**Hand-over after the visit to the solar farm builder**

The customer builds ground-mounted farms on pale gravel and wants a framed solar module, glass on both faces, that makes power from light on either side. They would take 1,000,000 a year.

**Where it goes**
- Modules stand side by side at 1150 mm pitch, in bays 2200 mm long in the clear. The edge clamps take a frame 30 mm deep. Nothing may stand proud of the frame's back, because modules ship stacked.
- Fixed racks have two cross beams under each module, with M8 holes 1300 mm apart along the module and 1089 mm across.
- Trackers have M6 holes 400 and 790 mm apart along the module, also 1089 mm across.
- Each module plugs into its neighbours with IEC 62852 connectors, 4 mm contact. The frame is earthed with a 4 mm screw.

**What it must do**
- At least 500 W from the front alone in the standard flash test, at no more than 50 V and 16 A, to suit their inverters.
- Strings run at 1500 V DC, and people will touch the frames.
- Shade on one cell may cost at most 40% of the output. When the row in front shades the lower half, the upper half must keep working.
- Snow of 5400 Pa on the fixed racks. Wind of 2400 Pa from behind, on racks and trackers. Trackers tip their snow off.
- Two people lift it: 34 kg at most.
- 30 years outdoors, -40 to +85 °C, with the electrical joints sealed to IP68.

**Cost**
Factory cost of 0.13 US dollars a watt or less. They compare bids on that figure first.

**Our side**
We are a module factory with automatic lines. Our cutting dies and punch presses are too short for pieces of a metre or more, and there is no labour for hand fitting.

**Design reasoning**

**What the bay and the inverter allow**

The bay decides how many cells fit. I use bought bifacial half cells of 182 x 91 mm, each giving 4.33 W at 0.64 V and about 6.8 A. Six columns at 183.5 mm pitch fit the 1150 mm module pitch; seven do not. Lengthways I lay two blocks of 11 rows, which makes the module 2084 mm long. Twelve rows a block would add 184 mm and overrun the 2200 mm bay. Ten rows would give 120 x 4.33 = 520 W before losses, just enough, but the same boxes, leads and handling would be spread over fewer watts. Cost per watt therefore asks for 11.

That makes 132 cells and 571 W, or 560 W after about 10 W lost in the copper. All in series they would give 84 V, which is too much. Three parallel sets of 44 would give 20 A, also too much. Two parallel sets of 66 give 41.4 V and 13.5 A.

**Keeping power when part is in shade**

The upper and lower blocks are the two parallel halves, so a shaded lower half leaves the upper one working. Whole cells in full-length columns would lose that, and would double the current in each wire.

In each block, each pair of columns forms a loop of 22 cells that starts and ends at a 13 mm strip across the middle. Three bypass diodes each guard one upper loop and the lower loop below it. One bad cell then costs about a third of the output; with two diodes it would cost half.

**One junction box or three**

The three groups of loops are centred at x = -367, 0 and 367 mm. One central box would need long ribbons to reach it, and each lead would run 367 mm further, some 730 km of cable a year. I use three small boxes instead, one over each lead hole, with the output cables on the outer two. Each lead is 324 mm long. At 1150 mm pitch the cable exits of neighbouring modules are 284 mm apart, so the plugs meet with slack.

**Glass, film and the 1 mm between panes**

Mass settles the glass. Two panes of 2 mm weigh 2.34 m² x 4 mm x 2.5 = 23.4 kg. Panes of 2.5 mm would bring the module to about 36 kg. The panes are heat-strengthened, and equal thickness puts the cells in the neutral plane.

Two clear EPDM films of 0.5 mm melt together round the cells. Sixteen 0.25 mm wires run from the front of each cell to the rear of the next. Where they meet a 0.4 mm ribbon the stack is 0.65 mm, which leaves at least 0.14 mm of film to either pane. Live parts stay 12.5 mm or more inside the glass edge. White enamel lines on the rear pane return light that passes between the cells.

**A 30 mm frame that carries wind**

Snow totals 5400 Pa x 2.36 m² = 12.8 kN, and wind 5.7 kN. I treat each long rail as a beam with half the load spread evenly along it.

I counted on the rack's beams to share the snow, so wind on the tracker set this section; the check below asks for more. With bolts at 790 mm, 647 mm of rail overhangs: 1.36 N/mm x 647² / 2 = 285,000 Nmm. At the M6 slot the section modulus is about 1380 mm³, so the stress is 206 MPa. This decides two things:
- The alloy is 6061-T6, which yields at 240 MPa. 6063-T5 yields at about 145 MPa.
- The front lip is 4 mm thick. A 2 mm lip at the same depth gives about 1080 mm³ and 264 MPa.

The long rails have a 32 mm flange for the bolts. The short rails' flange is only 18 mm, so it stays off the backs of the cells.

The glass laps 9 mm into a groove, with 0.6 mm of silicone on each face and 1.5 mm at the edge. Toothed keys join the mitred corners. The rail walls are staked behind the keys' teeth, which also bonds the four rails for earthing.

**Boxes behind the glass**

There are 20.4 mm between the glass and the back of the frame. Bed, box and lid take 19.4 mm. Inside, two tinned copper terminals stand 3 mm apart with the diode soldered across them. A conducting diode makes 0.35 V x 18 A = 6.3 W in strong rear light, so the terminals are 32 mm wide with folded edges, and silicone potting carries the heat on. The potting also seals the joints. In strong rear light I estimate a conducting diode's tab at 137 °C. PBT bears only 130 °C for good, so boxes and clamps are PET-GF30 V0, in a grade good for 150 °C. Lids are PC V0.

**How a million a year are made**

- **Rails and keys:** extruded. The rails need two dies, walls of 1.5 to 4 mm and one chamber. They are mitred, then routed or drilled, because our presses cannot take them, and anodised.
- **Boxes, clamps and lids:** injection moulded, with draft and no side slides for the hooks or the hood.
- **Terminals:** stamped in a progressive die, with the holes clear of the bends.
- **Films:** cut by laser, since the dies are too short.
- **Ribbons:** cut and bent from tinned copper strip.
- **Edge seal, box beds and potting:** dispensed silicone. The seal and beds have gaps of at least 0.5 mm; the potting must also creep into 0.4 mm under the terminals' folded edges.

Glass, cells, wire, tape, diodes, cable and plugs are bought.

**Order of assembly**

1. Solder the strings, join them with ribbons and tape them into one matrix.
2. Stack front glass, film, matrix, film and rear glass, with the ribbon tails through the holes. Laminate at 145 °C.
3. Dispense sealant and push on the long rails. Press in the short rails with their keys already staked, then stake the long rails.
4. Solder diodes to terminals, stake them into the boxes, and weld on the cables and clamps.
5. Bed the boxes, fold and solder the tails, pot, and snap on the lids.

**Check against the brief**

- **Bay, clamps and bolts:** met. The module is 2084 x 1134 x 30 mm, with slots on all the given holes.
- **Nothing behind the frame:** not met in flat stacks, sunny side up. The lids have 1.0 mm to spare, but even with both panes acting as one the laminate sags about 2 mm at the middle box and just over 1 mm at the outer two. All three must get flatter, or the buyer be asked to stack on edge. To be tested at the plugs: they have 0.8 mm, and only their leads are taped down.
- **Power, voltage, current:** met by calculation, at 560 W, 41.4 V and 13.5 A. Open circuit isn't shown: 50 V allows 0.757 V a cell, to be checked on its data sheet.
- **Shade:** met. One cell costs about a third, against 40% allowed, and the halves work separately.
- **Mass:** met, 30.3 kg of 34.
- **Connectors and reach:** met. The 4 mm plugs are to IEC 62852, and two 324 mm leads span 284 mm.
- **Earthing:** to be tested. The 4.2 mm holes take the screw, but the bond between the rails relies on the staked walls breaking their anodising against the keys' teeth.
- **Snow, 5400 Pa on racks:** not met. The long rails alone would yield, since 3.06 N/mm over the 1300 mm span gives about 286 MPa. The rating depends on the laminate settling onto the cross beams. Without the beams the same sum reaches yield at about 4500 Pa, with no margin. The long rails must carry the snow unaided and stay a tenth below yield, which takes 411,000 Nmm / 216 MPa = 1900 mm³ at mid-span, against about 1440 now. Whether that fits the 30 mm depth in 6061-T6 or needs a stronger alloy has to be worked out; it costs money and some of the 3.7 kg in hand.
- **Wind, 2400 Pa:** not met on the 400 mm holes alone, otherwise to be tested. On trackers it needs the bolts at 790 mm, where even the present rail sees 285,000 / 1380 = 206 MPa, against 240. The 400 mm set alone gives 233 MPa at 1600 Pa and about 350 MPa at 2400 Pa, so the mounting instructions call for the 790 mm holes. Unless the buyer confirms that every tracker has them, the new rails need 482,000 / 216 = 2230 mm³ at the M6 slots.
- **1500 V, IP68:** to be tested.
- **30 years, -40 to +85 °C:** to be tested. From 20 to -40 °C a long rail shrinks about 0.9 mm more than the glass at each end, which shears the 0.6 mm silicone hard, by 150%. The sealant's fatigue data must allow that, or the bead get thicker.
- **Cost:** not costed. The full bay, short leads, thin glass and slide-free moulds serve it. A costing against 560 x 0.13 = 73 dollars a module must precede release.
- **A million a year, no hand fitting:** not shown. Cycle times and automatic taping of the leads have to be worked out.

Other trade-offs remain. The long flanges and the boxes shade some cell area from behind. The diode's tab at 137 °C is an estimate, only 13 °C below what the box plastic bears for good, so long bypass needs a test. The PET also needs welding, staking and damp-heat trials. A failed laminate or potted box cannot be repaired.

The model that follows still has the weaker long rails. I won't release it until they are replaced and the stacking is settled.

design.py (build123d, millimetres) builds the pieces and their assembly, and ends with product, the parts list, where each made piece names the folder of its shop programs. Its other words: joins: how the copies of a body hold; order: each copy with the way it comes from, and how far; stands: false if it is held, hung or bolted down; mounted: what a wall, door or bench holds; carries: the load of its use; yearly: how many are made in a year; spec: the ratings, loads, sizes and flows of such a product; harnesses: wires and cables with their ends, holds and runs, cut to length.

FILE: design.py
from math import radians, tan

from build123d import *


# Pieces lie sunny side down: x across, y along, z to the rear, z = 0 in the plane of the cells.
LENGTH, WIDTH = 2084, 1134
DEPTH = 30

# Laminate
GLASS_T, FILM_T = 2, 0.5
GLASS_INSET, GLASS_R, LEAD_HOLE = 3, 2, 10
GLASS_L, GLASS_W = LENGTH - 2 * GLASS_INSET, WIDTH - 2 * GLASS_INSET
GLASS_FACE = FILM_T + GLASS_T

# Cells: two blocks of six strings
COLUMNS, ROWS = 6, 11
CELL_W, CELL_H, CELL_CORNER = 182, 91, 1.5
CELL_T = 0.14
CELL_GAP, STRING_GAP, CENTRE_GAP = 1.2, 1.5, 13
COLUMN_PITCH, ROW_PITCH = CELL_W + STRING_GAP, CELL_H + CELL_GAP
COLUMN_X = [(c - (COLUMNS - 1) / 2) * COLUMN_PITCH for c in range(COLUMNS)]
ROW_Y = [(CENTRE_GAP + CELL_H) / 2 + r * ROW_PITCH for r in range(ROWS)]
GAP_X = [x + COLUMN_PITCH / 2 for x in COLUMN_X[:-1]]
GAP_Y = [y + ROW_PITCH / 2 for y in ROW_Y[:-1]]
BOX_X, STRING_Y = GAP_X[::2], ROW_Y[ROWS // 2]

# Wires, ribbons, reflecting grid and tapes
WIRES, WIRE_D, WIRE_INSET = 16, 0.25, 2
WIRE_PITCH, WIRE_Z, WIRE_STEP = CELL_W / WIRES, (CELL_T + WIRE_D) / 2, CELL_GAP / 3
RIBBON_W, END_RIBBON_W, RIBBON_T, RIBBON_R = 6, 5, 0.4, 0.8
WIRE_LAP, RIBBON_REACH, END_RIBBON_GAP, TAIL_X, TAIL_FOLD = 2.8, 180, 2, 2, 9
WIRE_OUT = (CELL_H + CENTRE_GAP - RIBBON_W) / 2 + WIRE_LAP
RIBBON_Z = (RIBBON_T - CELL_T) / 2  # all wires end on the ribbons' front faces
END_RIBBON_Y = ROW_Y[-1] + CELL_H / 2 + END_RIBBON_GAP + END_RIBBON_W / 2
GRID_W, GRID_T, STRING_TAPE = 5, 0.03, (8, 30, 0.05)
LABEL, LABEL_T = (150, 14, 2), 0.1  # length, width, corner radius

# Frame
LIP_W = 12
WALL, LIP_T, SHELF_T, RAIL_R, SEAL_T = 1.5, 4, 2, 0.4, 0.6
FLANGE_W, SHORT_FLANGE_W, FLANGE_T = 32, 18, 3  # the short rails' flange stays off the cells' rear
GROOVE_Z = GLASS_FACE + SEAL_T
FRONT_Z = -GROOVE_Z - LIP_T
REAR_Z = FRONT_Z + DEPTH
CHAMBER_W, CHAMBER_H = LIP_W - 2 * WALL, REAR_Z - FLANGE_T - GROOVE_Z - SHELF_T
CHAMBER_Z = REAR_Z - FLANGE_T - CHAMBER_H / 2
SLOTS = {(14, 9): [1300], (10, 7): [790, 400]}  # length, width: spans. M8 rack bolts, M6 tracker bolts
SLOT_Y, EARTH_D, EARTH_SPAN, DRAIN_D, DRAIN_END, DRAIN_DEPTH = 22.5, 4.2, 200, 8, 50, 3.5
DRAIN_POINT = 0.3 * DRAIN_D
KEY_LEG, KEY_TIGHT, KEY_PLAY, KEY_LEAD, KEY_VOID = 29, 0.08, 0.2, 2, (16, 4)
KEY_H = CHAMBER_H - KEY_PLAY
TEETH, TOOTH_PITCH, TOOTH_H, TOOTH_LAND, STAKE_H = 4, 4, 0.8, 1.2, 8
TOOTH_X = [KEY_LEG - KEY_LEAD - (n + 1) * TOOTH_PITCH for n in range(TEETH)]

# Junction boxes, with z from their undersides
BOX_L, BOX_W, BOX_H, BOX_R, BOX_WALL, DRAFT = 110, 39, 17, 4, 1.8, 1
BED_T, WINDOW, ANVIL_D, POTTING_Z, ROOT_R = 0.8, 12, 7, 13, 0.7
BOX_Z = GLASS_FACE + BED_T
SEAT_Z, RIB_X, RIB_T, RIB_L = 4.4, 9, 1.2, 24
CODE_X, CODE_L, CODE_H, NOSE_L = -0.5, 5, 5, 3
POST_X, POST_Y, POST_D, POST_HOLE, POST_PROUD, HEAD_D, HEAD_H = 32, 9, 2.4, 3, 3.8, 4.4, 1
TERMINAL_IN, TERMINAL_OUT, TERMINAL_W, TERMINAL_T, TERMINAL_R = 1.5, 44, 32, 0.8, 0.8
TERMINAL_DROP, TAIL_NOTCH = 2.2, (6.4, 8, 0.6)
TERMINAL_TOP = SEAT_Z + TERMINAL_T
FOLD_Z = BOX_Z + TERMINAL_TOP + RIBBON_T / 2
DIODE_BODY, DIODE_TAB = (9, 10.2, 4.5), (10.3, 10.2, 1.3)  # JEDEC TO-263AB
LEG_L, LEG_W, LEG_T, LEG_Z, LEG_FOOT, LEG_PITCH = 4.9, 0.8, 0.5, 2.5, 2.3, 5.08  # JEDEC TO-263AB
DIODE_X, DIODE_Y = 0.2, 9.4
CABLE_D, CORE_D, WELD_L = 5.8, 2.4, 6
CABLE_Z = PARTING_Z = TERMINAL_TOP + CORE_D / 2
WELD_X = TERMINAL_OUT - WELD_L / 2
CLAMP_L, CLAMP_W, CLAMP_TOP_W, SEAM_MELT = 14, 9.8, 7.6, 0.1
HOOD_L, GRIPS, GRIP_D, GRIP_W, GRIP_PITCH = 12, 3, 4.9, 1.2, 4
HOOD_X, HOOD_W = (BOX_L - BOX_WALL + HOOD_L) / 2, CLAMP_W + 2 * BOX_WALL
CLAMP_X = HOOD_X + (HOOD_L - CLAMP_L) / 2
LUG_L, LUG_OUT, LUG_H = 10, 1, 3
LID_T, LID_PLAY, SKIRT_T, SKIRT_H, SKIRT_LEAD, RIM_LEAD = 1.6, 0.2, 1.3, 2, 0.8, 0.5
HOOK_W, HOOK_T, BARB_W, BARB_OUT, BARB_H, HOOK_WINDOW = 14, 1.2, 7, 0.9, 3, 1.2
BARB_PLAY, GUARD_GAP = 0.25, 0.5
HOOK_Y = BOX_W / 2 + LUG_OUT + LID_PLAY
BARB_Z = PARTING_Z - BOX_H - BARB_PLAY

# Plugs: PV female and PV male, IEC 62852, 4 mm contact
PLUG_D, PLUG_BODY_D, PLUG_BODY_L, NUT_L, NUT_CHAMFER, FLUTES, FLUTE_R = 18.8, 17.5, 18, 18, 3, 6, 2
BARREL_D, BARREL_L, SEAL_STEP_D, SEAL_STEP_L = 8, 22.5, 9.2, 4.5
SLEEVE_D, SLEEVE_L, SLEEVE_BORE, MOUTH_D, MOUTH_L, PIN_D, PIN_L = 12, 23, 8.1, 9.7, 5, 4, 9
LATCH_X, LATCH_T, LATCH_W, LATCH_L, LATCH_BARB, LATCH_TIP, LATCH_PLAY = 7.3, 1.2, 3, 10, 0.8, 3, 0.2
LEAD_X, LEAD_TAPE_Y, PLUG_Y, LEAD_BEND_L, LEAD_END_L = 488, 160, 270, 196, 111

ON_FLOOR = (Align.CENTER, Align.CENTER, Align.MIN)
DIODE_SEAT = Pos(DIODE_X, DIODE_Y, TERMINAL_TOP)


def pane(thickness, holes=()):
    with BuildPart() as sheet:
        with BuildSketch():
            RectangleRounded(GLASS_W, GLASS_L, GLASS_R)
            for x in holes:
                with Locations((x, 0)):
                    Circle(LEAD_HOLE / 2, mode=Mode.SUBTRACT)
        extrude(amount=thickness)
    return sheet.part


def make_front_glass():
    return pane(GLASS_T)


def make_rear_glass():
    return pane(GLASS_T, BOX_X)


def make_enamel_grid():
    """Fired onto the rear glass by its maker; it throws the light that misses the cells back onto them."""
    with BuildPart() as grid:
        add(pane(GRID_T, BOX_X))
        with BuildSketch():
            with Locations((0, STRING_Y), (0, -STRING_Y)), GridLocations(COLUMN_PITCH, ROW_PITCH, COLUMNS, ROWS):
                Rectangle(COLUMN_PITCH - GRID_W, ROW_PITCH - GRID_W)
        extrude(amount=GRID_T, mode=Mode.SUBTRACT)
    return grid.part


# The soft films meet in the cells' plane and melt round cells, wires and ribbons; drawn flat
def make_front_film():
    return pane(FILM_T)


def make_rear_film():
    return pane(FILM_T, BOX_X)


def make_cell():
    """Half cell: positive in front, negative behind."""
    with BuildPart() as cell:
        Box(CELL_W, CELL_H, CELL_T)
        chamfer(cell.edges().filter_by(Axis.Z).group_by(Axis.Y)[-1], CELL_CORNER)
    return cell.part


def wire_set(*path):
    """The wires that the stringer lays side by side along a path of (y, z)."""
    with BuildPart() as wire:
        with BuildLine(Plane.YZ):
            Polyline(*path)
        with BuildSketch(Plane((0, *path[0]), z_dir=(0, 1, 0))):
            Circle(WIRE_D / 2)
        sweep(transition=Transition.RIGHT)
    with BuildPart() as wires:
        with GridLocations(WIRE_PITCH, 0, WIRES, 1):
            add(wire.part)
    return wires.part


def make_link_wires():
    """From the front of one cell through the gap to the rear of the next."""
    end = CELL_GAP / 2 + CELL_H - WIRE_INSET
    return wire_set((-end, -WIRE_Z), (-WIRE_STEP, -WIRE_Z), (WIRE_STEP, WIRE_Z), (end, WIRE_Z))


def make_minus_wires():
    """From the rear of a string's first cell to the front of a ribbon."""
    return wire_set((CELL_H / 2 - WIRE_INSET, WIRE_Z), (WIRE_STEP - ROW_PITCH / 2, WIRE_Z),
                    (-WIRE_STEP - ROW_PITCH / 2, -WIRE_Z), (-WIRE_OUT, -WIRE_Z))


def make_plus_wires():
    """From the front of a string's last cell to the front of a ribbon."""
    return wire_set((WIRE_INSET - CELL_H / 2, -WIRE_Z), (WIRE_OUT, -WIRE_Z))


def make_end_ribbon():
    with BuildPart() as strip:
        Box(2 * RIBBON_REACH, END_RIBBON_W, RIBBON_T)
    return strip.part


def tail(hole_x, side, folded):
    """Path of (x, z) from a ribbon's tip on its terminal down through the lead hole."""
    x = hole_x + side * TAIL_X
    tip = [(x + side * TAIL_FOLD, FOLD_Z), (x, FOLD_Z)] if folded else [(x, FOLD_Z + TAIL_FOLD - RIBBON_R / 2)]
    return tip + [(x, RIBBON_Z)]


def outer_path(folded):
    return tail(0, 1, folded) + [(RIBBON_REACH, RIBBON_Z)]


def inner_path(folded):
    return tail(0, 1, folded) + tail(BOX_X[-1], -1, folded)[::-1]


def ribbon(path):
    with BuildPart() as strip:
        with BuildLine(Plane.XZ) as middle:
            FilletPolyline(*path, radius=RIBBON_R)
        with BuildSketch(Plane(middle.wire() @ 0, x_dir=(0, 1, 0), z_dir=middle.wire() % 0)):
            Rectangle(RIBBON_W, RIBBON_T)
        sweep()
    return strip.part


def make_outer_ribbon(folded=True):
    return ribbon(outer_path(folded))


def make_inner_ribbon(folded=True):
    return ribbon(inner_path(folded))


def make_string_tape():
    with BuildPart() as tape:
        Box(*STRING_TAPE, align=ON_FLOOR)
    return tape.part


def make_rating_label():
    with BuildPart() as label:
        with BuildSketch():
            RectangleRounded(*LABEL)
        extrude(amount=LABEL_T)
    return label.part


def rail_section(flange):
    """Glass groove, key chamber and flange, measured inward from the outer face."""
    with BuildSketch() as section:
        Polygon((0, FRONT_Z), (LIP_W, FRONT_Z), (LIP_W, -GROOVE_Z), (WALL, -GROOVE_Z), (WALL, GROOVE_Z),
                (LIP_W, GROOVE_Z), (LIP_W, REAR_Z - FLANGE_T), (flange, REAR_Z - FLANGE_T), (flange, REAR_Z),
                (0, REAR_Z), align=None)
        with Locations((LIP_W / 2, CHAMBER_Z)):
            Rectangle(CHAMBER_W, CHAMBER_H, mode=Mode.SUBTRACT)
            with GridLocations(CHAMBER_W - 2 * RAIL_R, CHAMBER_H, 2, 2):  # reliefs for the key's sawn edges
                Circle(RAIL_R, mode=Mode.SUBTRACT)
        fillet(section.face().outer_wire().vertices(), RAIL_R)
    return section.sketch


def drain_holes(length):
    """Astride the inner wall, so that each drains both the chamber and the gutter behind the glass."""
    return [(side * (length / 2 - DRAIN_END), LIP_W - WALL / 2) for side in (-1, 1)]


def rail(length, flange, staked):
    with BuildPart() as bar:
        with BuildSketch(Plane.YZ):
            add(rail_section(flange))
        extrude(amount=length / 2, both=True)
        for side in (-1, 1):
            split(bisect_by=Plane((side * length / 2, 0, 0), z_dir=(-side, -1, 0)))
        with Locations((0, 0, REAR_Z - DRAIN_DEPTH)), Locations(drain_holes(length)):
            Cylinder(DRAIN_D / 2, DRAIN_DEPTH, align=ON_FLOOR, mode=Mode.SUBTRACT)
        if staked:  # the inner wall is punched in behind each key's first tooth, clear of the short rail's flange
            for y, mode in ((LIP_W, Mode.SUBTRACT), (LIP_W - WALL, Mode.ADD)):
                with BuildSketch(Plane.XY.offset(CHAMBER_Z)):
                    with Locations((length / 2 - WALL - TOOTH_X[0], y)):
                        Polygon((0, 0), (0, KEY_TIGHT - TOOTH_H), (TOOTH_PITCH / 2, 0), align=None)
                    mirror(about=Plane.YZ)
                extrude(amount=STAKE_H / 2, both=True, mode=mode)
    return bar.part


def make_short_rail(staked=True):
    with BuildPart() as bar:
        add(rail(WIDTH, SHORT_FLANGE_W, staked))
        with Locations((0, 0, REAR_Z - DRAIN_DEPTH)), Locations(drain_holes(WIDTH)):
            Cone(DRAIN_D / 2, 0, DRAIN_POINT, rotation=(180, 0, 0), align=ON_FLOOR, mode=Mode.SUBTRACT)
    return bar.part


def make_long_rail(staked=True):
    with BuildPart() as bar:
        add(rail(LENGTH, FLANGE_W, staked))
        with BuildSketch(Plane((0, SLOT_Y, REAR_Z))):
            for size, spans in SLOTS.items():
                with Locations([(side * span / 2, 0) for span in spans for side in (-1, 1)]):
                    SlotOverall(*size)
            with GridLocations(EARTH_SPAN, 0, 2, 1):
                Circle(EARTH_D / 2)
        extrude(amount=-FLANGE_T, mode=Mode.SUBTRACT)
    return bar.part


def key_section():
    """Two hollow legs whose saw teeth bite the chambers' inner walls."""
    crest = CHAMBER_W + KEY_TIGHT  # the fit only locates; the stakes hold the corner and bond the rails for earthing
    root = crest - TOOTH_H
    teeth = [corner for x in TOOTH_X for corner in ((x + TOOTH_LAND, crest), (x, crest), (x, root))]
    with BuildSketch() as section:
        Polygon((KEY_LEAD / 4, KEY_LEAD / 4), (KEY_LEAD / 2, 0), (KEY_LEG - KEY_LEAD, 0), (KEY_LEG, TOOTH_H),
                (KEY_LEG, root - TOOTH_H), (KEY_LEG - KEY_LEAD, root), *teeth, (root, root), align=None)
        with Locations((KEY_LEG - KEY_LEAD - KEY_VOID[0] / 2, root / 2)):
            SlotOverall(*KEY_VOID, mode=Mode.SUBTRACT)
        mirror(about=Plane((0, 0, 0), z_dir=(1, -1, 0)))
        fillet(section.vertices().sort_by_distance((root, root, 0))[0], TOOTH_H)
    return section.sketch


def make_corner_key():
    with BuildPart() as key:
        extrude(key_section(), amount=KEY_H / 2, both=True)
    return key.part


def make_edge_sealant():
    """The bead as it cures, between the laminate's edge and the groove."""
    with BuildPart() as bead:
        Box(WIDTH - 2 * WALL, LENGTH - 2 * WALL, 2 * GROOVE_Z)
        fillet(bead.edges().filter_by(Plane.XY), RAIL_R)
        Box(WIDTH - 2 * (LIP_W - RAIL_R), LENGTH - 2 * (LIP_W - RAIL_R), DEPTH, mode=Mode.SUBTRACT)
        add(Pos(0, 0, -GLASS_FACE) * pane(2 * GLASS_FACE), mode=Mode.SUBTRACT)
    return bead.part


def box_outline(z, inset=0):
    """The box's drafted outline at a height."""
    inset += (PARTING_Z - z) * tan(radians(DRAFT))
    with BuildSketch(Plane.XY.offset(z)) as outline:
        RectangleRounded(BOX_L - 2 * inset, BOX_W - 2 * inset, BOX_R - inset)
    return outline.sketch


def box_room(top):
    with BuildPart() as room:
        extrude(box_outline(BOX_WALL, BOX_WALL), top - BOX_WALL, taper=-DRAFT)
        fillet(room.edges().group_by(Axis.Z)[0], ROOT_R)
    return room.part


def outside_rib(length, width):
    """Runs up the box's whole height, drafted both ways from the parting."""
    with BuildPart() as rib:
        for way, height in ((-1, PARTING_Z), (1, BOX_H - PARTING_Z)):
            with BuildSketch(Plane((0, 0, PARTING_Z), x_dir=(1, 0, 0), z_dir=(0, 0, way))):
                Rectangle(length, width)
            extrude(amount=height, taper=DRAFT / 2)
    return rib.part


def housing(staked):
    """What the three boxes share; the diode's cathode lies toward +x."""
    posts = GridLocations(2 * POST_X, 2 * POST_Y, 2, 2).locations
    with BuildPart() as box:
        with Locations(((HOOK_W + RIB_T) / 2 + GUARD_GAP, 0)):  # guards: only a blade gets behind the lid's hooks
            add(outside_rib(RIB_T, 2 * (HOOK_Y + HOOK_T)))
        chamfer(box.edges().group_by(Axis.Z)[-1].sort_by(Axis.X)[0], RIM_LEAD)
        mirror(about=Plane.YZ)
        extrude(box_outline(0), PARTING_Z, taper=-DRAFT)
        extrude(box_outline(PARTING_Z), BOX_H - PARTING_Z, taper=DRAFT)
        with BuildSketch(Plane.YZ):  # lugs for the lid's hooks
            with Locations((BOX_W / 2, PARTING_Z)):
                Polygon((-LUG_OUT, 0), (LUG_OUT, 0), (LUG_OUT, LUG_H / 3), (-LUG_OUT, LUG_H * 4 / 3), align=None)
            mirror(about=Plane.YZ)
        extrude(amount=LUG_L / 2, both=True)
        add(box_room(BOX_H), mode=Mode.SUBTRACT)
        chamfer(box.faces().sort_by(Axis.Z)[-1].inner_wires()[0].edges(), RIM_LEAD)
        with BuildSketch():  # window for the ribbons
            RectangleRounded(WINDOW, WINDOW, BOX_R / 2)
        extrude(amount=BOX_WALL, mode=Mode.SUBTRACT)
        with BuildSketch(Plane.XY.offset(BOX_WALL)):  # seats for the terminals
            with GridLocations(2 * RIB_X, 0, 2, 1):
                Rectangle(RIB_T, RIB_L)
            with Locations(posts):
                Circle(HEAD_D / 2)
        extrude(amount=SEAT_Z - BOX_WALL, taper=DRAFT)
        with BuildSketch(Plane((CODE_X, -DIODE_Y, BOX_WALL))):  # coding rib: a reversed diode lands on it
            Rectangle(RIB_T, CODE_L)
        extrude(amount=CODE_H, taper=DRAFT)
        with Locations((0, 0, SEAT_Z)), Locations(posts):
            Cylinder((POST_HOLE if staked else POST_D) / 2, TERMINAL_T, align=ON_FLOOR)
        with Locations((0, 0, TERMINAL_TOP)), Locations(posts):
            Cylinder(*((HEAD_D / 2, HEAD_H) if staked else (POST_D / 2, POST_PROUD)), align=ON_FLOOR)
    return box.part


def make_middle_box(staked=True):
    """A nose at its plus end keys it in the nest that places it."""
    with BuildPart() as box:
        add(housing(staked))
        with Locations(((BOX_L - BOX_WALL + NOSE_L) / 2, 0)):
            add(outside_rib(NOSE_L, RIB_T))
    return box.part


def cable_room():
    """The cable's bore, with ring ribs that squeeze the jacket by 15% to grip and seal it."""
    with BuildPart() as room:
        with BuildSketch(Plane.YZ.offset(TERMINAL_OUT)):
            with Locations((0, CABLE_Z)):
                Circle(CABLE_D / 2)
        extrude(amount=CLAMP_X + CLAMP_L - TERMINAL_OUT)
        with BuildSketch(*[Plane.YZ.offset(CLAMP_X + (n - (GRIPS - 1) / 2) * GRIP_PITCH) for n in range(GRIPS)]):
            with Locations((0, CABLE_Z)):
                Circle(CABLE_D)
                Circle(GRIP_D / 2, mode=Mode.SUBTRACT)
        extrude(amount=GRIP_W / 2, both=True, mode=Mode.SUBTRACT)
    return room.part


def clamp_wedge(length, melt=0):
    with BuildPart() as wedge:
        for z, width in ((0, CLAMP_W), (CABLE_Z + melt, CLAMP_TOP_W)):
            with BuildSketch(Plane.XY.offset(z)):
                Rectangle(length - 2 * z * tan(radians(DRAFT)), width + 2 * melt)
        loft(ruled=True)
    return wedge.part


def end_box(turn, staked):
    """A housing with a hood for the cable at +x, open below for the clamp."""
    with BuildPart() as box:
        add(Rot(Z=turn) * housing(staked))
        for way, height in ((-1, PARTING_Z), (1, BOX_WALL)):
            with BuildSketch(Plane((HOOD_X, 0, PARTING_Z), x_dir=(1, 0, 0), z_dir=(0, 0, way))):
                Rectangle(HOOD_L, HOOD_W)
            extrude(amount=height, taper=DRAFT)
        with Locations((HOOD_X, 0, CABLE_Z)):
            Cylinder(CABLE_D / 2 + BOX_WALL, HOOD_L - ROOT_R, rotation=(0, 90, 0))
        add(Pos(CLAMP_X + CLAMP_L / 2, 0) * clamp_wedge(2 * CLAMP_L), mode=Mode.SUBTRACT)
        add(cable_room(), mode=Mode.SUBTRACT)
        with Locations((WELD_X, 0)):  # lets the lower electrode reach the cable's weld
            Cylinder(ANVIL_D / 2, BOX_WALL, align=ON_FLOOR, mode=Mode.SUBTRACT)
    return box.part


def make_plus_box(staked=True):
    return end_box(0, staked)


def make_minus_box(staked=True):
    return end_box(180, staked)


def make_cable_clamp():
    """Flanks and top lands are oversize and melt into the hood, so the seam is shut from the bed to the cable."""
    with BuildPart() as clamp:
        add(clamp_wedge(CLAMP_L, SEAM_MELT))
        add(Pos(-CLAMP_X, 0) * cable_room(), mode=Mode.SUBTRACT)
    return clamp.part


def hook_windows():
    """Room over the lid's barbs, through which the mould forms them."""
    with BuildPart() as windows:
        with BuildSketch(Plane.XY.offset(BARB_Z)):
            with GridLocations(0, 2 * HOOK_Y - HOOK_WINDOW, 1, 2):
                Rectangle(BARB_W, HOOK_WINDOW)
        extrude(amount=LID_T - BARB_Z, taper=-DRAFT / 2)
    return windows.part


def make_lid():
    tip_z, inset = BARB_Z - BARB_H, BOX_WALL + LID_PLAY
    with BuildPart() as lid:
        with BuildSketch(Plane((0, HOOK_Y + HOOK_T / 2, 0), x_dir=(1, 0, 0), z_dir=(0, 0, -1))):
            Rectangle(HOOK_W, HOOK_T)
        extrude(amount=-tip_z, taper=DRAFT / 2)
        with BuildSketch(Plane.YZ):
            with Locations((HOOK_Y, BARB_Z)):
                Polygon((HOOK_T / 4, -BARB_Z), (0, -BARB_Z), (0, 0), (-BARB_OUT, 0), (-BARB_OUT, -BARB_H / 4),
                        (HOOK_T / 4, -BARB_H), align=None)
        extrude(amount=BARB_W / 2, both=True)
        mirror(about=Plane.XZ)
        with BuildSketch():
            RectangleRounded(BOX_L, BOX_W, BOX_R)
            Rectangle(HOOK_W, 2 * (HOOK_Y + HOOK_T))
        extrude(amount=LID_T)
        with BuildSketch():  # skirt that locates in the box
            skirt = RectangleRounded(BOX_L - 2 * inset, BOX_W - 2 * inset, BOX_R - inset)
            offset(skirt, -SKIRT_T, mode=Mode.SUBTRACT)
        extrude(amount=-SKIRT_H)
        chamfer(lid.faces(Select.LAST).sort_by(Axis.Z)[0].outer_wire().edges(), SKIRT_LEAD)
        fillet(lid.faces().sort_by_distance((0, 0, 0))[0].edges(), ROOT_R)
        fillet(lid.edges().group_by(Axis.Z)[-1], ROOT_R)
        add(hook_windows(), mode=Mode.SUBTRACT)
    return lid.part


def make_terminal():
    """Both edges fold down toward the box's floor to shed the diode's heat."""
    with BuildPart() as terminal:
        with BuildSketch(Plane.YZ.offset(TERMINAL_IN)) as section:
            with Locations((0, -TERMINAL_DROP)):
                Rectangle(TERMINAL_W, TERMINAL_DROP + TERMINAL_T, align=ON_FLOOR[1:])
                Rectangle(TERMINAL_W - 2 * TERMINAL_T, TERMINAL_DROP, align=ON_FLOOR[1:], mode=Mode.SUBTRACT)
            fillet(section.vertices().group_by(Axis.Y)[1], TERMINAL_R)
            fillet(section.vertices().group_by(Axis.Y)[-1], TERMINAL_R + TERMINAL_T)
        extrude(amount=TERMINAL_OUT - TERMINAL_IN)
        with Locations((POST_X, POST_Y), (POST_X, -POST_Y)):
            Hole(POST_HOLE / 2)
        with BuildSketch():  # lets the ribbon's tail up
            RectangleRounded(*TAIL_NOTCH)
        extrude(amount=TERMINAL_T, mode=Mode.SUBTRACT)
    return terminal.part


def make_diode():
    """The tab, toward +x, is the cathode; both legs are the anode."""
    heel, knee = LEG_FOOT - LEG_L, (LEG_FOOT - LEG_L) / 2
    with BuildPart() as diode:
        for size in (DIODE_BODY, DIODE_TAB):
            Box(*size, align=(Align.MIN, Align.CENTER, Align.MIN))
        with BuildSketch(Plane.XZ.offset(LEG_PITCH / 2), Plane.XZ.offset(-LEG_PITCH / 2)):
            Polygon((-LEG_L, 0), (heel, 0), (knee, LEG_Z), (0, LEG_Z), (0, LEG_Z + LEG_T),
                    (knee - LEG_T / 2, LEG_Z + LEG_T), (heel - LEG_T / 2, LEG_T), (-LEG_L, LEG_T), align=None)
        extrude(amount=LEG_W / 2, both=True)
    return diode.part


def make_box_bed():
    with BuildPart() as bed:
        extrude(box_outline(0), BED_T)
        with BuildSketch():
            RectangleRounded(WINDOW, WINDOW, BOX_R / 2)
        extrude(amount=BED_T, mode=Mode.SUBTRACT)
    return bed.part


def make_end_bed():
    """Runs on under the hood and seals the clamp's seam from below."""
    with BuildPart() as bed:
        add(make_box_bed())
        with Locations((HOOD_X, 0)):
            Box(HOOD_L, HOOD_W, BED_T, align=ON_FLOOR)
    return bed.part


def make_middle_potting():
    """Fills the lead hole, the window and the box to above all live metal."""
    with BuildPart() as potting:
        add(box_room(POTTING_Z))
        with BuildSketch(Plane.XY.offset(-BED_T)):
            RectangleRounded(WINDOW, WINDOW, BOX_R / 2)
        extrude(amount=BED_T + BOX_WALL)
        with Locations((0, 0, -BOX_Z)):
            Cylinder(LEAD_HOLE / 2, GLASS_FACE, align=ON_FLOOR)
        add(housing(staked=True), mode=Mode.SUBTRACT)
        add(DIODE_SEAT * make_diode(), mode=Mode.SUBTRACT)
        for turn in HALF_TURNS:
            add(turn * Pos(0, 0, SEAT_Z) * make_terminal(), mode=Mode.SUBTRACT)
            add(turn * Pos(0, 0, -BOX_Z) * make_outer_ribbon(), mode=Mode.SUBTRACT)
    return potting.part


def end_potting(turn):
    with BuildPart() as potting:
        add(Rot(Z=turn) * make_middle_potting())
        with Locations((WELD_X, 0)):
            Cylinder(ANVIL_D / 2, BOX_WALL, align=ON_FLOOR)
        add(Pos(CLAMP_X, 0) * make_cable_clamp(), mode=Mode.SUBTRACT)
        with Locations((WELD_X, 0, CABLE_Z)):
            Box(WELD_L, CORE_D, CORE_D, mode=Mode.SUBTRACT)
        add(cable_room(), mode=Mode.SUBTRACT)
    return potting.part


def make_plus_potting():
    return end_potting(0)


def make_minus_potting():
    return end_potting(180)


def plug_body():
    """Fluted gland nut and body; the cable enters at z = 0."""
    with BuildPart() as body:
        Cylinder(PLUG_D / 2, NUT_L, align=ON_FLOOR)
        chamfer(body.edges().sort_by(Axis.Z)[0], NUT_CHAMFER)
        with PolarLocations((PLUG_D + FLUTE_R) / 2, FLUTES):
            Cylinder(FLUTE_R, NUT_L, align=ON_FLOOR, mode=Mode.SUBTRACT)
        with Locations((0, 0, NUT_L)):
            Cylinder(PLUG_BODY_D / 2, PLUG_BODY_L, align=ON_FLOOR)
    return body.part


def make_plus_plug():
    """PV female: socket barrel, O-ring step and two latch arms."""
    with BuildPart() as plug:
        add(plug_body())
        with Locations((0, 0, NUT_L + PLUG_BODY_L)):
            Cylinder(SEAL_STEP_D / 2, SEAL_STEP_L, align=ON_FLOOR)
            Cylinder(BARREL_D / 2, BARREL_L, align=ON_FLOOR)
            Cylinder(PIN_D / 2, BARREL_L, align=ON_FLOOR, mode=Mode.SUBTRACT)
        with BuildSketch(Plane.XZ):
            with Locations((LATCH_X, NUT_L + PLUG_BODY_L)):
                Polygon((0, -LATCH_TIP), (LATCH_T, -LATCH_TIP), (LATCH_T, LATCH_L), (LATCH_T + LATCH_BARB, LATCH_L),
                        (LATCH_T / 2, LATCH_L + LATCH_TIP), (0, LATCH_L + LATCH_TIP), align=None)
            mirror(about=Plane.YZ)
        extrude(amount=LATCH_W / 2, both=True)
    return plug.part


def make_minus_plug():
    """PV male: a pin in a sleeve, and two eyes for the latch arms."""
    eye = LATCH_X + LATCH_T - SLEEVE_D / 2
    with BuildPart() as plug:
        add(plug_body())
        with Locations(Plane((0, 0, NUT_L + PLUG_BODY_L + SLEEVE_L), x_dir=(1, 0, 0), z_dir=(0, 0, -1))):
            Cylinder(SLEEVE_D / 2, SLEEVE_L, align=ON_FLOOR)
            with Locations((0, 0, LATCH_L - LATCH_PLAY - LATCH_TIP / 2)):
                Box(PLUG_D, 2 * LATCH_W, LATCH_TIP)
                with GridLocations(2 * (LATCH_X + LATCH_T) - eye, 0, 2, 1):
                    Box(eye + LATCH_PLAY, LATCH_W + 2 * LATCH_PLAY, LATCH_TIP, mode=Mode.SUBTRACT)
            Cylinder(MOUTH_D / 2, MOUTH_L, align=ON_FLOOR, mode=Mode.SUBTRACT)
            Cylinder(SLEEVE_BORE / 2, SLEEVE_L, align=ON_FLOOR, mode=Mode.SUBTRACT)
        with Locations((0, 0, NUT_L + PLUG_BODY_L)):
            Cylinder(PIN_D / 2, PIN_L, align=ON_FLOOR)
    return plug.part


STAND = Location((0, 0, LENGTH / 2), (-90, 0, 0))
HALF_TURNS = [Rot(Z=0), Rot(Z=180)]
# All strings are alike and lie sunny side forward. In every other column they are turned end for end in their plane,
# so that the voltages add from the minus pole at -x to the plus pole at +x.
STRINGS = [STAND * Pos(x, 0) * turn * Pos(0, STRING_Y) * HALF_TURNS[c % 2] * Pos(0, -STRING_Y)
           for c, x in enumerate(COLUMN_X) for turn in HALF_TURNS]
SIDES = [STAND * turn for turn in HALF_TURNS]
END_BOXES = [side * Pos(BOX_X[-1], 0, BOX_Z) for side in SIDES]
MIDDLE_BOX = STAND * Pos(0, 0, BOX_Z)
BOXES = END_BOXES + [MIDDLE_BOX]
DIODES = [box * Rot(Z=turn) * DIODE_SEAT for box, turn in zip(BOXES, (0, 180, 0))]
CORNERS = [side * Pos(x * (WIDTH / 2 - WALL), WALL - LENGTH / 2, CHAMBER_Z) * Rot(Z=turn)
           for side in SIDES for x, turn in ((-1, 0), (1, 90))]
PLUGS = [STAND * Pos(x, PLUG_Y, (GLASS_FACE + REAR_Z) / 2) * Rot(X=-90) for x in (LEAD_X, -LEAD_X)]

if __name__ == "__main__":
    cell, string_tape = make_cell(), make_string_tape()
    link_wires, minus_wires, plus_wires = make_link_wires(), make_minus_wires(), make_plus_wires()
    end_ribbon, inner_ribbon, outer_ribbon = make_end_ribbon(), make_inner_ribbon(), make_outer_ribbon()
    long_rail, short_rail, key = make_long_rail(), make_short_rail(), make_corner_key()
    clamp, lid, end_bed = make_cable_clamp(), make_lid(), make_end_bed()
    terminal, diode = make_terminal(), make_diode()
    assembly = Compound(children=[
        STAND * Pos(0, 0, -GLASS_FACE) * make_front_glass(),  # Front glass-1
        STAND * Pos(0, 0, -FILM_T) * make_front_film(),  # Front film-1
        *[s * Pos(0, y) * cell for s in STRINGS for y in ROW_Y],  # Half cell
        *[s * Pos(0, y) * link_wires for s in STRINGS for y in GAP_Y],  # Link wires
        *[s * Pos(0, ROW_Y[0]) * minus_wires for s in STRINGS],  # Minus wires
        *[s * Pos(0, ROW_Y[-1]) * plus_wires for s in STRINGS],  # Plus wires
        *[STAND * Pos(x, s * END_RIBBON_Y, RIBBON_Z) * end_ribbon for x in BOX_X for s in (1, -1)],  # End ribbon
        *[side * inner_ribbon for side in SIDES],  # Inner ribbon
        *[side * Pos(BOX_X[-1], 0) * outer_ribbon for side in SIDES],  # Outer ribbon
        *[STAND * Pos(x, s * STRING_Y, CELL_T / 2) * string_tape for x in GAP_X for s in (1, -1)],  # String tape
        STAND * make_rear_film(),  # Rear film-1
        STAND * Pos(0, 0, FILM_T - GRID_T) * make_enamel_grid(),  # Enamel grid-1
        STAND * Pos(0, 0, FILM_T) * make_rear_glass(),  # Rear glass-1
        STAND * make_edge_sealant(),  # Edge sealant-1
        *[side * Pos(WIDTH / 2, 0) * Rot(Z=90) * long_rail for side in SIDES],  # Long rail
        *[side * Pos(0, -LENGTH / 2) * short_rail for side in SIDES],  # Short rail
        *[corner * key for corner in CORNERS],  # Corner key
        *[box * Pos(0, 0, -BED_T) * end_bed for box in END_BOXES],  # End bed
        MIDDLE_BOX * Pos(0, 0, -BED_T) * make_box_bed(),  # Box bed-1
        END_BOXES[0] * make_plus_box(),  # Plus box-1
        END_BOXES[1] * make_minus_box(),  # Minus box-1
        MIDDLE_BOX * make_middle_box(),  # Middle box-1
        *[box * turn * Pos(0, 0, SEAT_Z) * terminal for box in BOXES for turn in HALF_TURNS],  # Terminal
        *[place * diode for place in DIODES],  # Diode
        *[box * Pos(CLAMP_X, 0) * clamp for box in END_BOXES],  # Cable clamp
        END_BOXES[0] * make_plus_potting(),  # Plus potting-1
        END_BOXES[1] * make_minus_potting(),  # Minus potting-1
        MIDDLE_BOX * make_middle_potting(),  # Middle potting-1
        *[box * Pos(0, 0, BOX_H) * lid for box in BOXES],  # Lid
        PLUGS[0] * make_plus_plug(),  # Plus plug-1
        PLUGS[1] * make_minus_plug(),  # Minus plug-1
        STAND * Pos(COLUMN_PITCH, 0, GLASS_FACE) * make_rating_label(),  # Rating label-1
    ])


def copies(piece, count):
    return [f"{piece}-{n + 1}" for n in range(count)]


def point(place, x=0, y=0, z=0):
    return [round(v, 3) for v in (place * Pos(x, y, z)).position]


def put(way, *names, travel=40):
    return {"put": list(names), "from": way, "travel": travel}


def poured(*names):
    return {"put": list(names), "in_place": "poured"}


def made(name, material, finish, **more):
    return {name: {"folder": name.lower().replace(" ", "_"), "material": material, "finish": finish, **more}}


def bought(name, sold_as, material, finish, **more):
    return {name: {"bought": sold_as, "material": material, "finish": finish, **more}}


def string(s):
    """A string's copies from its minus end to its plus end."""
    chain = [f"Minus wires-{s + 1}", f"Half cell-{s * ROWS + 1}"]
    for r in range(1, ROWS):
        chain += [f"Link wires-{s * (ROWS - 1) + r}", f"Half cell-{s * ROWS + r + 1}"]
    return chain + [f"Plus wires-{s + 1}"]


def lead(n, pole):
    """An output cable: welded to its terminal, clamped in the hood, taped to the glass for shipping."""
    box, side, hood_x = END_BOXES[n], (1, -1)[n], CLAMP_X - GRIP_PITCH
    return {"name": f"{pole} lead", "after": f"{pole} plug-1",
            "ends": {"box": {"on": f"Terminal-{2 * n + 1}", "by": "weld",
                             "at": point(box, WELD_X, 0, CABLE_Z), "out": [side, 0, 0]},
                     "plug": {"on": f"{pole} plug-1", "drawn": f"{pole} plug-1", "by": "MC4",
                              "at": point(PLUGS[n]), "out": UP}},
            "holds": {"hood": {"by": f"{pole} box-1", "at": point(box, hood_x, 0, CABLE_Z), "along": [side, 0, 0]},
                      "clamp": {"by": f"Cable clamp-{n + 1}", "at": point(box, CLAMP_X, 0, CABLE_Z),
                                "along": [side, 0, 0], "after": f"Cable clamp-{n + 1}"},
                      "tape": {"by": "tape", "on": "Rear glass-1", "along": DOWN, "after": f"@box {n + 1}",
                               "at": point(STAND, side * LEAD_X, LEAD_TAPE_Y, GLASS_FACE + CABLE_D / 2)}},
            "runs": [["box", hood_x - WELD_X - 1, "hood", GRIP_PITCH, "clamp", LEAD_BEND_L,
                      "tape", LEAD_END_L, "plug"]],
            "cables": [{"kind": "1x4 solar cable 1500 V", "d": CABLE_D, "from": "box", "to": "plug",
                        "cores": [[f"PV {pole}", "1", "1", "black", FAULT_AMPS]]}]}


REAR, FRONT, UP, DOWN = [0, 1, 0], [0, -1, 0], [0, 0, 1], [0, 0, -1]
CHAINS = [string(s) for s in range(len(STRINGS))]
RIBBON_OF_COLUMN = ["Outer ribbon-2", *["Inner ribbon-2"] * 2, *["Inner ribbon-1"] * 2, "Outer ribbon-1"]
RIBBON_OF_TERMINAL = ["Outer ribbon-1", "Inner ribbon-1", "Outer ribbon-2", "Inner ribbon-2", *copies("Inner ribbon", 2)]
POLES = ["Plus", "Minus"]
HOUSINGS = ["Plus box-1", "Minus box-1", "Middle box-1"]
BEDS = [*copies("End bed", 2), "Box bed-1"]
POTTINGS = ["Plus potting-1", "Minus potting-1", "Middle potting-1"]
STRING_TAPES = copies("String tape", 2 * len(GAP_X))

# Strings: each is soldered up from its minus end, laid, and soldered to the ribbons; lamination bonds the films.
joins, stringing = [], []
for s, chain in enumerate(CHAINS):
    column, half = divmod(s, 2)
    circuit = [RIBBON_OF_COLUMN[column], *(chain[::-1] if column % 2 else chain),
               f"End ribbon-{column // 2 * 2 + half + 1}"]
    joins += [[a, b, "solder"] for a, b in zip(circuit, circuit[1:])]
    joins += [[name, film, "glue"] for name in chain[1::2] for film in ("Front film-1", "Rear film-1")]
    first, *others = chain
    stringing.append({"group": f"string {s + 1}", "steps": [{"put": [first]}, *[put(FRONT, name) for name in others]]})
joins += [[tape, CHAINS[s][ROWS], "glue"] for n, tape in enumerate(STRING_TAPES) for s in (n, n + 2)]

# Laminate and frame
joins += [["Front glass-1", "Front film-1", "glue"], ["Front film-1", "Rear film-1", "glue"],
          ["Rear film-1", "Rear glass-1", "glue"], ["Rear film-1", "Enamel grid-1", "glue"],
          ["Rating label-1", "Rear glass-1", "glue"]]
joins += [["Edge sealant-1", name, "glue"]
          for name in ["Front glass-1", "Rear glass-1", *copies("Long rail", 2), *copies("Short rail", 2)]]
for n, long in enumerate((2, 1, 1, 2)):
    for name in (f"Short rail-{n // 2 + 1}", f"Long rail-{long}"):
        joins += [[f"Corner key-{n + 1}", name, "press"], [name, f"Corner key-{n + 1}", "stake"]]

boxing = []
for n, (body, bed, fill) in enumerate(zip(HOUSINGS, BEDS, POTTINGS), 1):
    terminals = [f"Terminal-{2 * n - 1}", f"Terminal-{2 * n}"]
    joins += [[bed, "Rear glass-1", "glue"], [bed, body, "glue"], [fill, body, "glue"], [f"Lid-{n}", body, "snap"]]
    joins += [join for name in terminals for join in ([body, name, "stake"], [f"Diode-{n}", name, "solder"])]
    steps = [{"group": f"diode unit {n}", "steps": [{"put": [f"Diode-{n}"]}, put(FRONT, *terminals)]},
             {"put": [body]}, put(REAR, f"@diode unit {n}")]
    if n <= len(END_BOXES):
        joins.append([f"Cable clamp-{n}", body, "weld"])
        steps += [put(REAR, f"{POLES[n - 1]} plug-1"), put(FRONT, f"Cable clamp-{n}")]
    boxing.append({"group": f"box {n}", "steps": steps})
joins += [[name, f"Terminal-{n}", "solder"] for n, name in enumerate(RIBBON_OF_TERMINAL, 1)]

SNOW_PA, WIND_PA, AREA_M2 = 5400, 2400, LENGTH * WIDTH / 1e6
FAULT_AMPS = 18  # short circuit with rear gain; the string's fuse, 30 A at most, is outside the module
FRAME_ALLOY = "aluminium 6061-T6"
BOX_PLASTIC = "PET-GF30 V0"  # a grade that bears 150 C for good; the diode's tab reaches 137 C
POTTING = "silicone"  # a two-part grade that conducts 0.6 W/mK
FILM = "rubber EPDM"
PANE = f"heat-strengthened solar glass {GLASS_L} x {GLASS_W} x {GLASS_T}"  # length and width +0/-1
REAR_PANE = f"{PANE}, three holes, fired white enamel grid"
WIRE = "solder-coated copper PV wire 0.25, 16 lengths"  # bought on spools; the stringer cuts and cranks it
product = {
    "name": "Bifacial double-glass PV module",
    "yearly": 1000000,
    "pieces": {
        **made("Front film", FILM, "clear"),
        **made("Rear film", FILM, "clear"),
        **made("End ribbon", "copper ETP", "tin"),
        **made("Inner ribbon", "copper ETP", "tin", set=True),
        **made("Outer ribbon", "copper ETP", "tin", set=True),
        **made("Edge sealant", "silicone", "white rubber"),
        **made("Long rail", FRAME_ALLOY, "aluminium", set=True),
        **made("Short rail", FRAME_ALLOY, "aluminium", set=True),
        **made("Corner key", FRAME_ALLOY, "aluminium"),
        **made("Box bed", "silicone", "white rubber"),
        **made("End bed", "silicone", "white rubber"),
        **made("Plus box", BOX_PLASTIC, "black plastic", set=True),
        **made("Minus box", BOX_PLASTIC, "black plastic", set=True),
        **made("Middle box", BOX_PLASTIC, "black plastic", set=True),
        **made("Cable clamp", BOX_PLASTIC, "black plastic"),
        **made("Lid", "PC V0", "black plastic"),
        **made("Terminal", "copper ETP", "tin"),
        **made("Plus potting", POTTING, "white rubber"),
        **made("Minus potting", POTTING, "white rubber"),
        **made("Middle potting", POTTING, "white rubber"),
        **made("Rating label", "polyester film", "white plastic"),
        **bought("Front glass", f"{PANE}, low-iron, anti-reflective", "soda-lime glass", "clear"),
        **bought("Rear glass", REAR_PANE, "soda-lime glass", "clear"),
        **bought("Enamel grid", REAR_PANE, "soda-lime glass", "white paint"),  # glass frit, part of that pane
        **bought("Half cell", "N-type bifacial solar half cell 182 x 91, 0.64 V 4.33 W under glass",
                 "crystal silicon", "#0e1216 plastic", grams=5.4),
        **bought("Link wires", WIRE, "copper", "tin"),
        **bought("Minus wires", WIRE, "copper", "tin"),
        **bought("Plus wires", WIRE, "copper", "tin"),
        **bought("String tape", "heat-resistant PET tape 8 wide", "PET", "clear"),
        **bought("Diode", "trench Schottky PV bypass diode 45 V 50 A, junction 200 C in bypass, TO-263AB", "copper",
                 "black plastic", grams=1.4),  # 0.35 V at 18 A when hot
        **bought("Plus plug", "PV female connector 4 mm, 1500 V 30 A IP68", "PC", "black plastic", grams=11),
        **bought("Minus plug", "PV male connector 4 mm, 1500 V 30 A IP68", "PC", "black plastic", grams=11),
    },
    "joins": joins,
    "order": [
        *stringing,
        {"group": "matrix", "steps": [  # the line lays and solders it over the front film
            {"put": [f"@string {s + 1}" for s in range(len(CHAINS))]},
            put(REAR, *copies("Inner ribbon", 2), *copies("Outer ribbon", 2), *copies("End ribbon", COLUMNS)),
            put(REAR, *STRING_TAPES)]},
        {"put": ["Front glass-1"]},
        put(REAR, "Front film-1"),
        put(REAR, "@matrix"),
        put(REAR, "Rear film-1"),
        put(REAR, "Rear glass-1", "Enamel grid-1"),  # then laminated under vacuum at 145 C
        poured("Edge sealant-1"),  # dispensed into the grooves, and comes on wet with the rails
        put([1, 0, 0], "Long rail-1"),
        put([-1, 0, 0], "Long rail-2"),
        {"group": "top rail", "steps": [  # the keys are staked into the loose short rails
            {"put": ["Short rail-1"]}, put([-1, 0, 0], "Corner key-1"), put([1, 0, 0], "Corner key-2")]},
        {"group": "bottom rail", "steps": [
            {"put": ["Short rail-2"]}, put([1, 0, 0], "Corner key-3"), put([-1, 0, 0], "Corner key-4")]},
        put(UP, "@top rail", travel=60),
        put(DOWN, "@bottom rail", travel=60),  # then the framing press stakes the long rails' ends
        *boxing,
        poured(*BEDS),
        put(REAR, "@box 1", "@box 2", "@box 3"),  # then the tails are folded over and soldered
        poured(*POTTINGS),
        put(REAR, *copies("Lid", 3), "Rating label-1"),
    ],
    "harnesses": [lead(n, pole) for n, pole in enumerate(POLES)],
    "stands": False,
    "mounted": copies("Long rail", 2),
    "carries": [{"on": ["Front glass-1"], "newtons": round(SNOW_PA * AREA_M2), "way": REAR}],
    # 66 cells in series by 2 give 571 W, less 10 W lost in the copper; insulated for strings of 1500 V DC.
    "spec": {"size": [WIDTH, DEPTH, LENGTH], "grams": 30300, "volts": 41.4, "amps": 13.5, "watts": 560, "hz": 0,
             "ka": FAULT_AMPS / 1000, "watts_lost": 10, "cooling": "AN", "ip": 68,
             "loads": [{"on": "Rear glass-1", "newtons": round(WIND_PA * AREA_M2), "way": FRONT}],
             "mates": [["Plus plug-1", "PV female"], ["Minus plug-1", "PV male"]]},
}
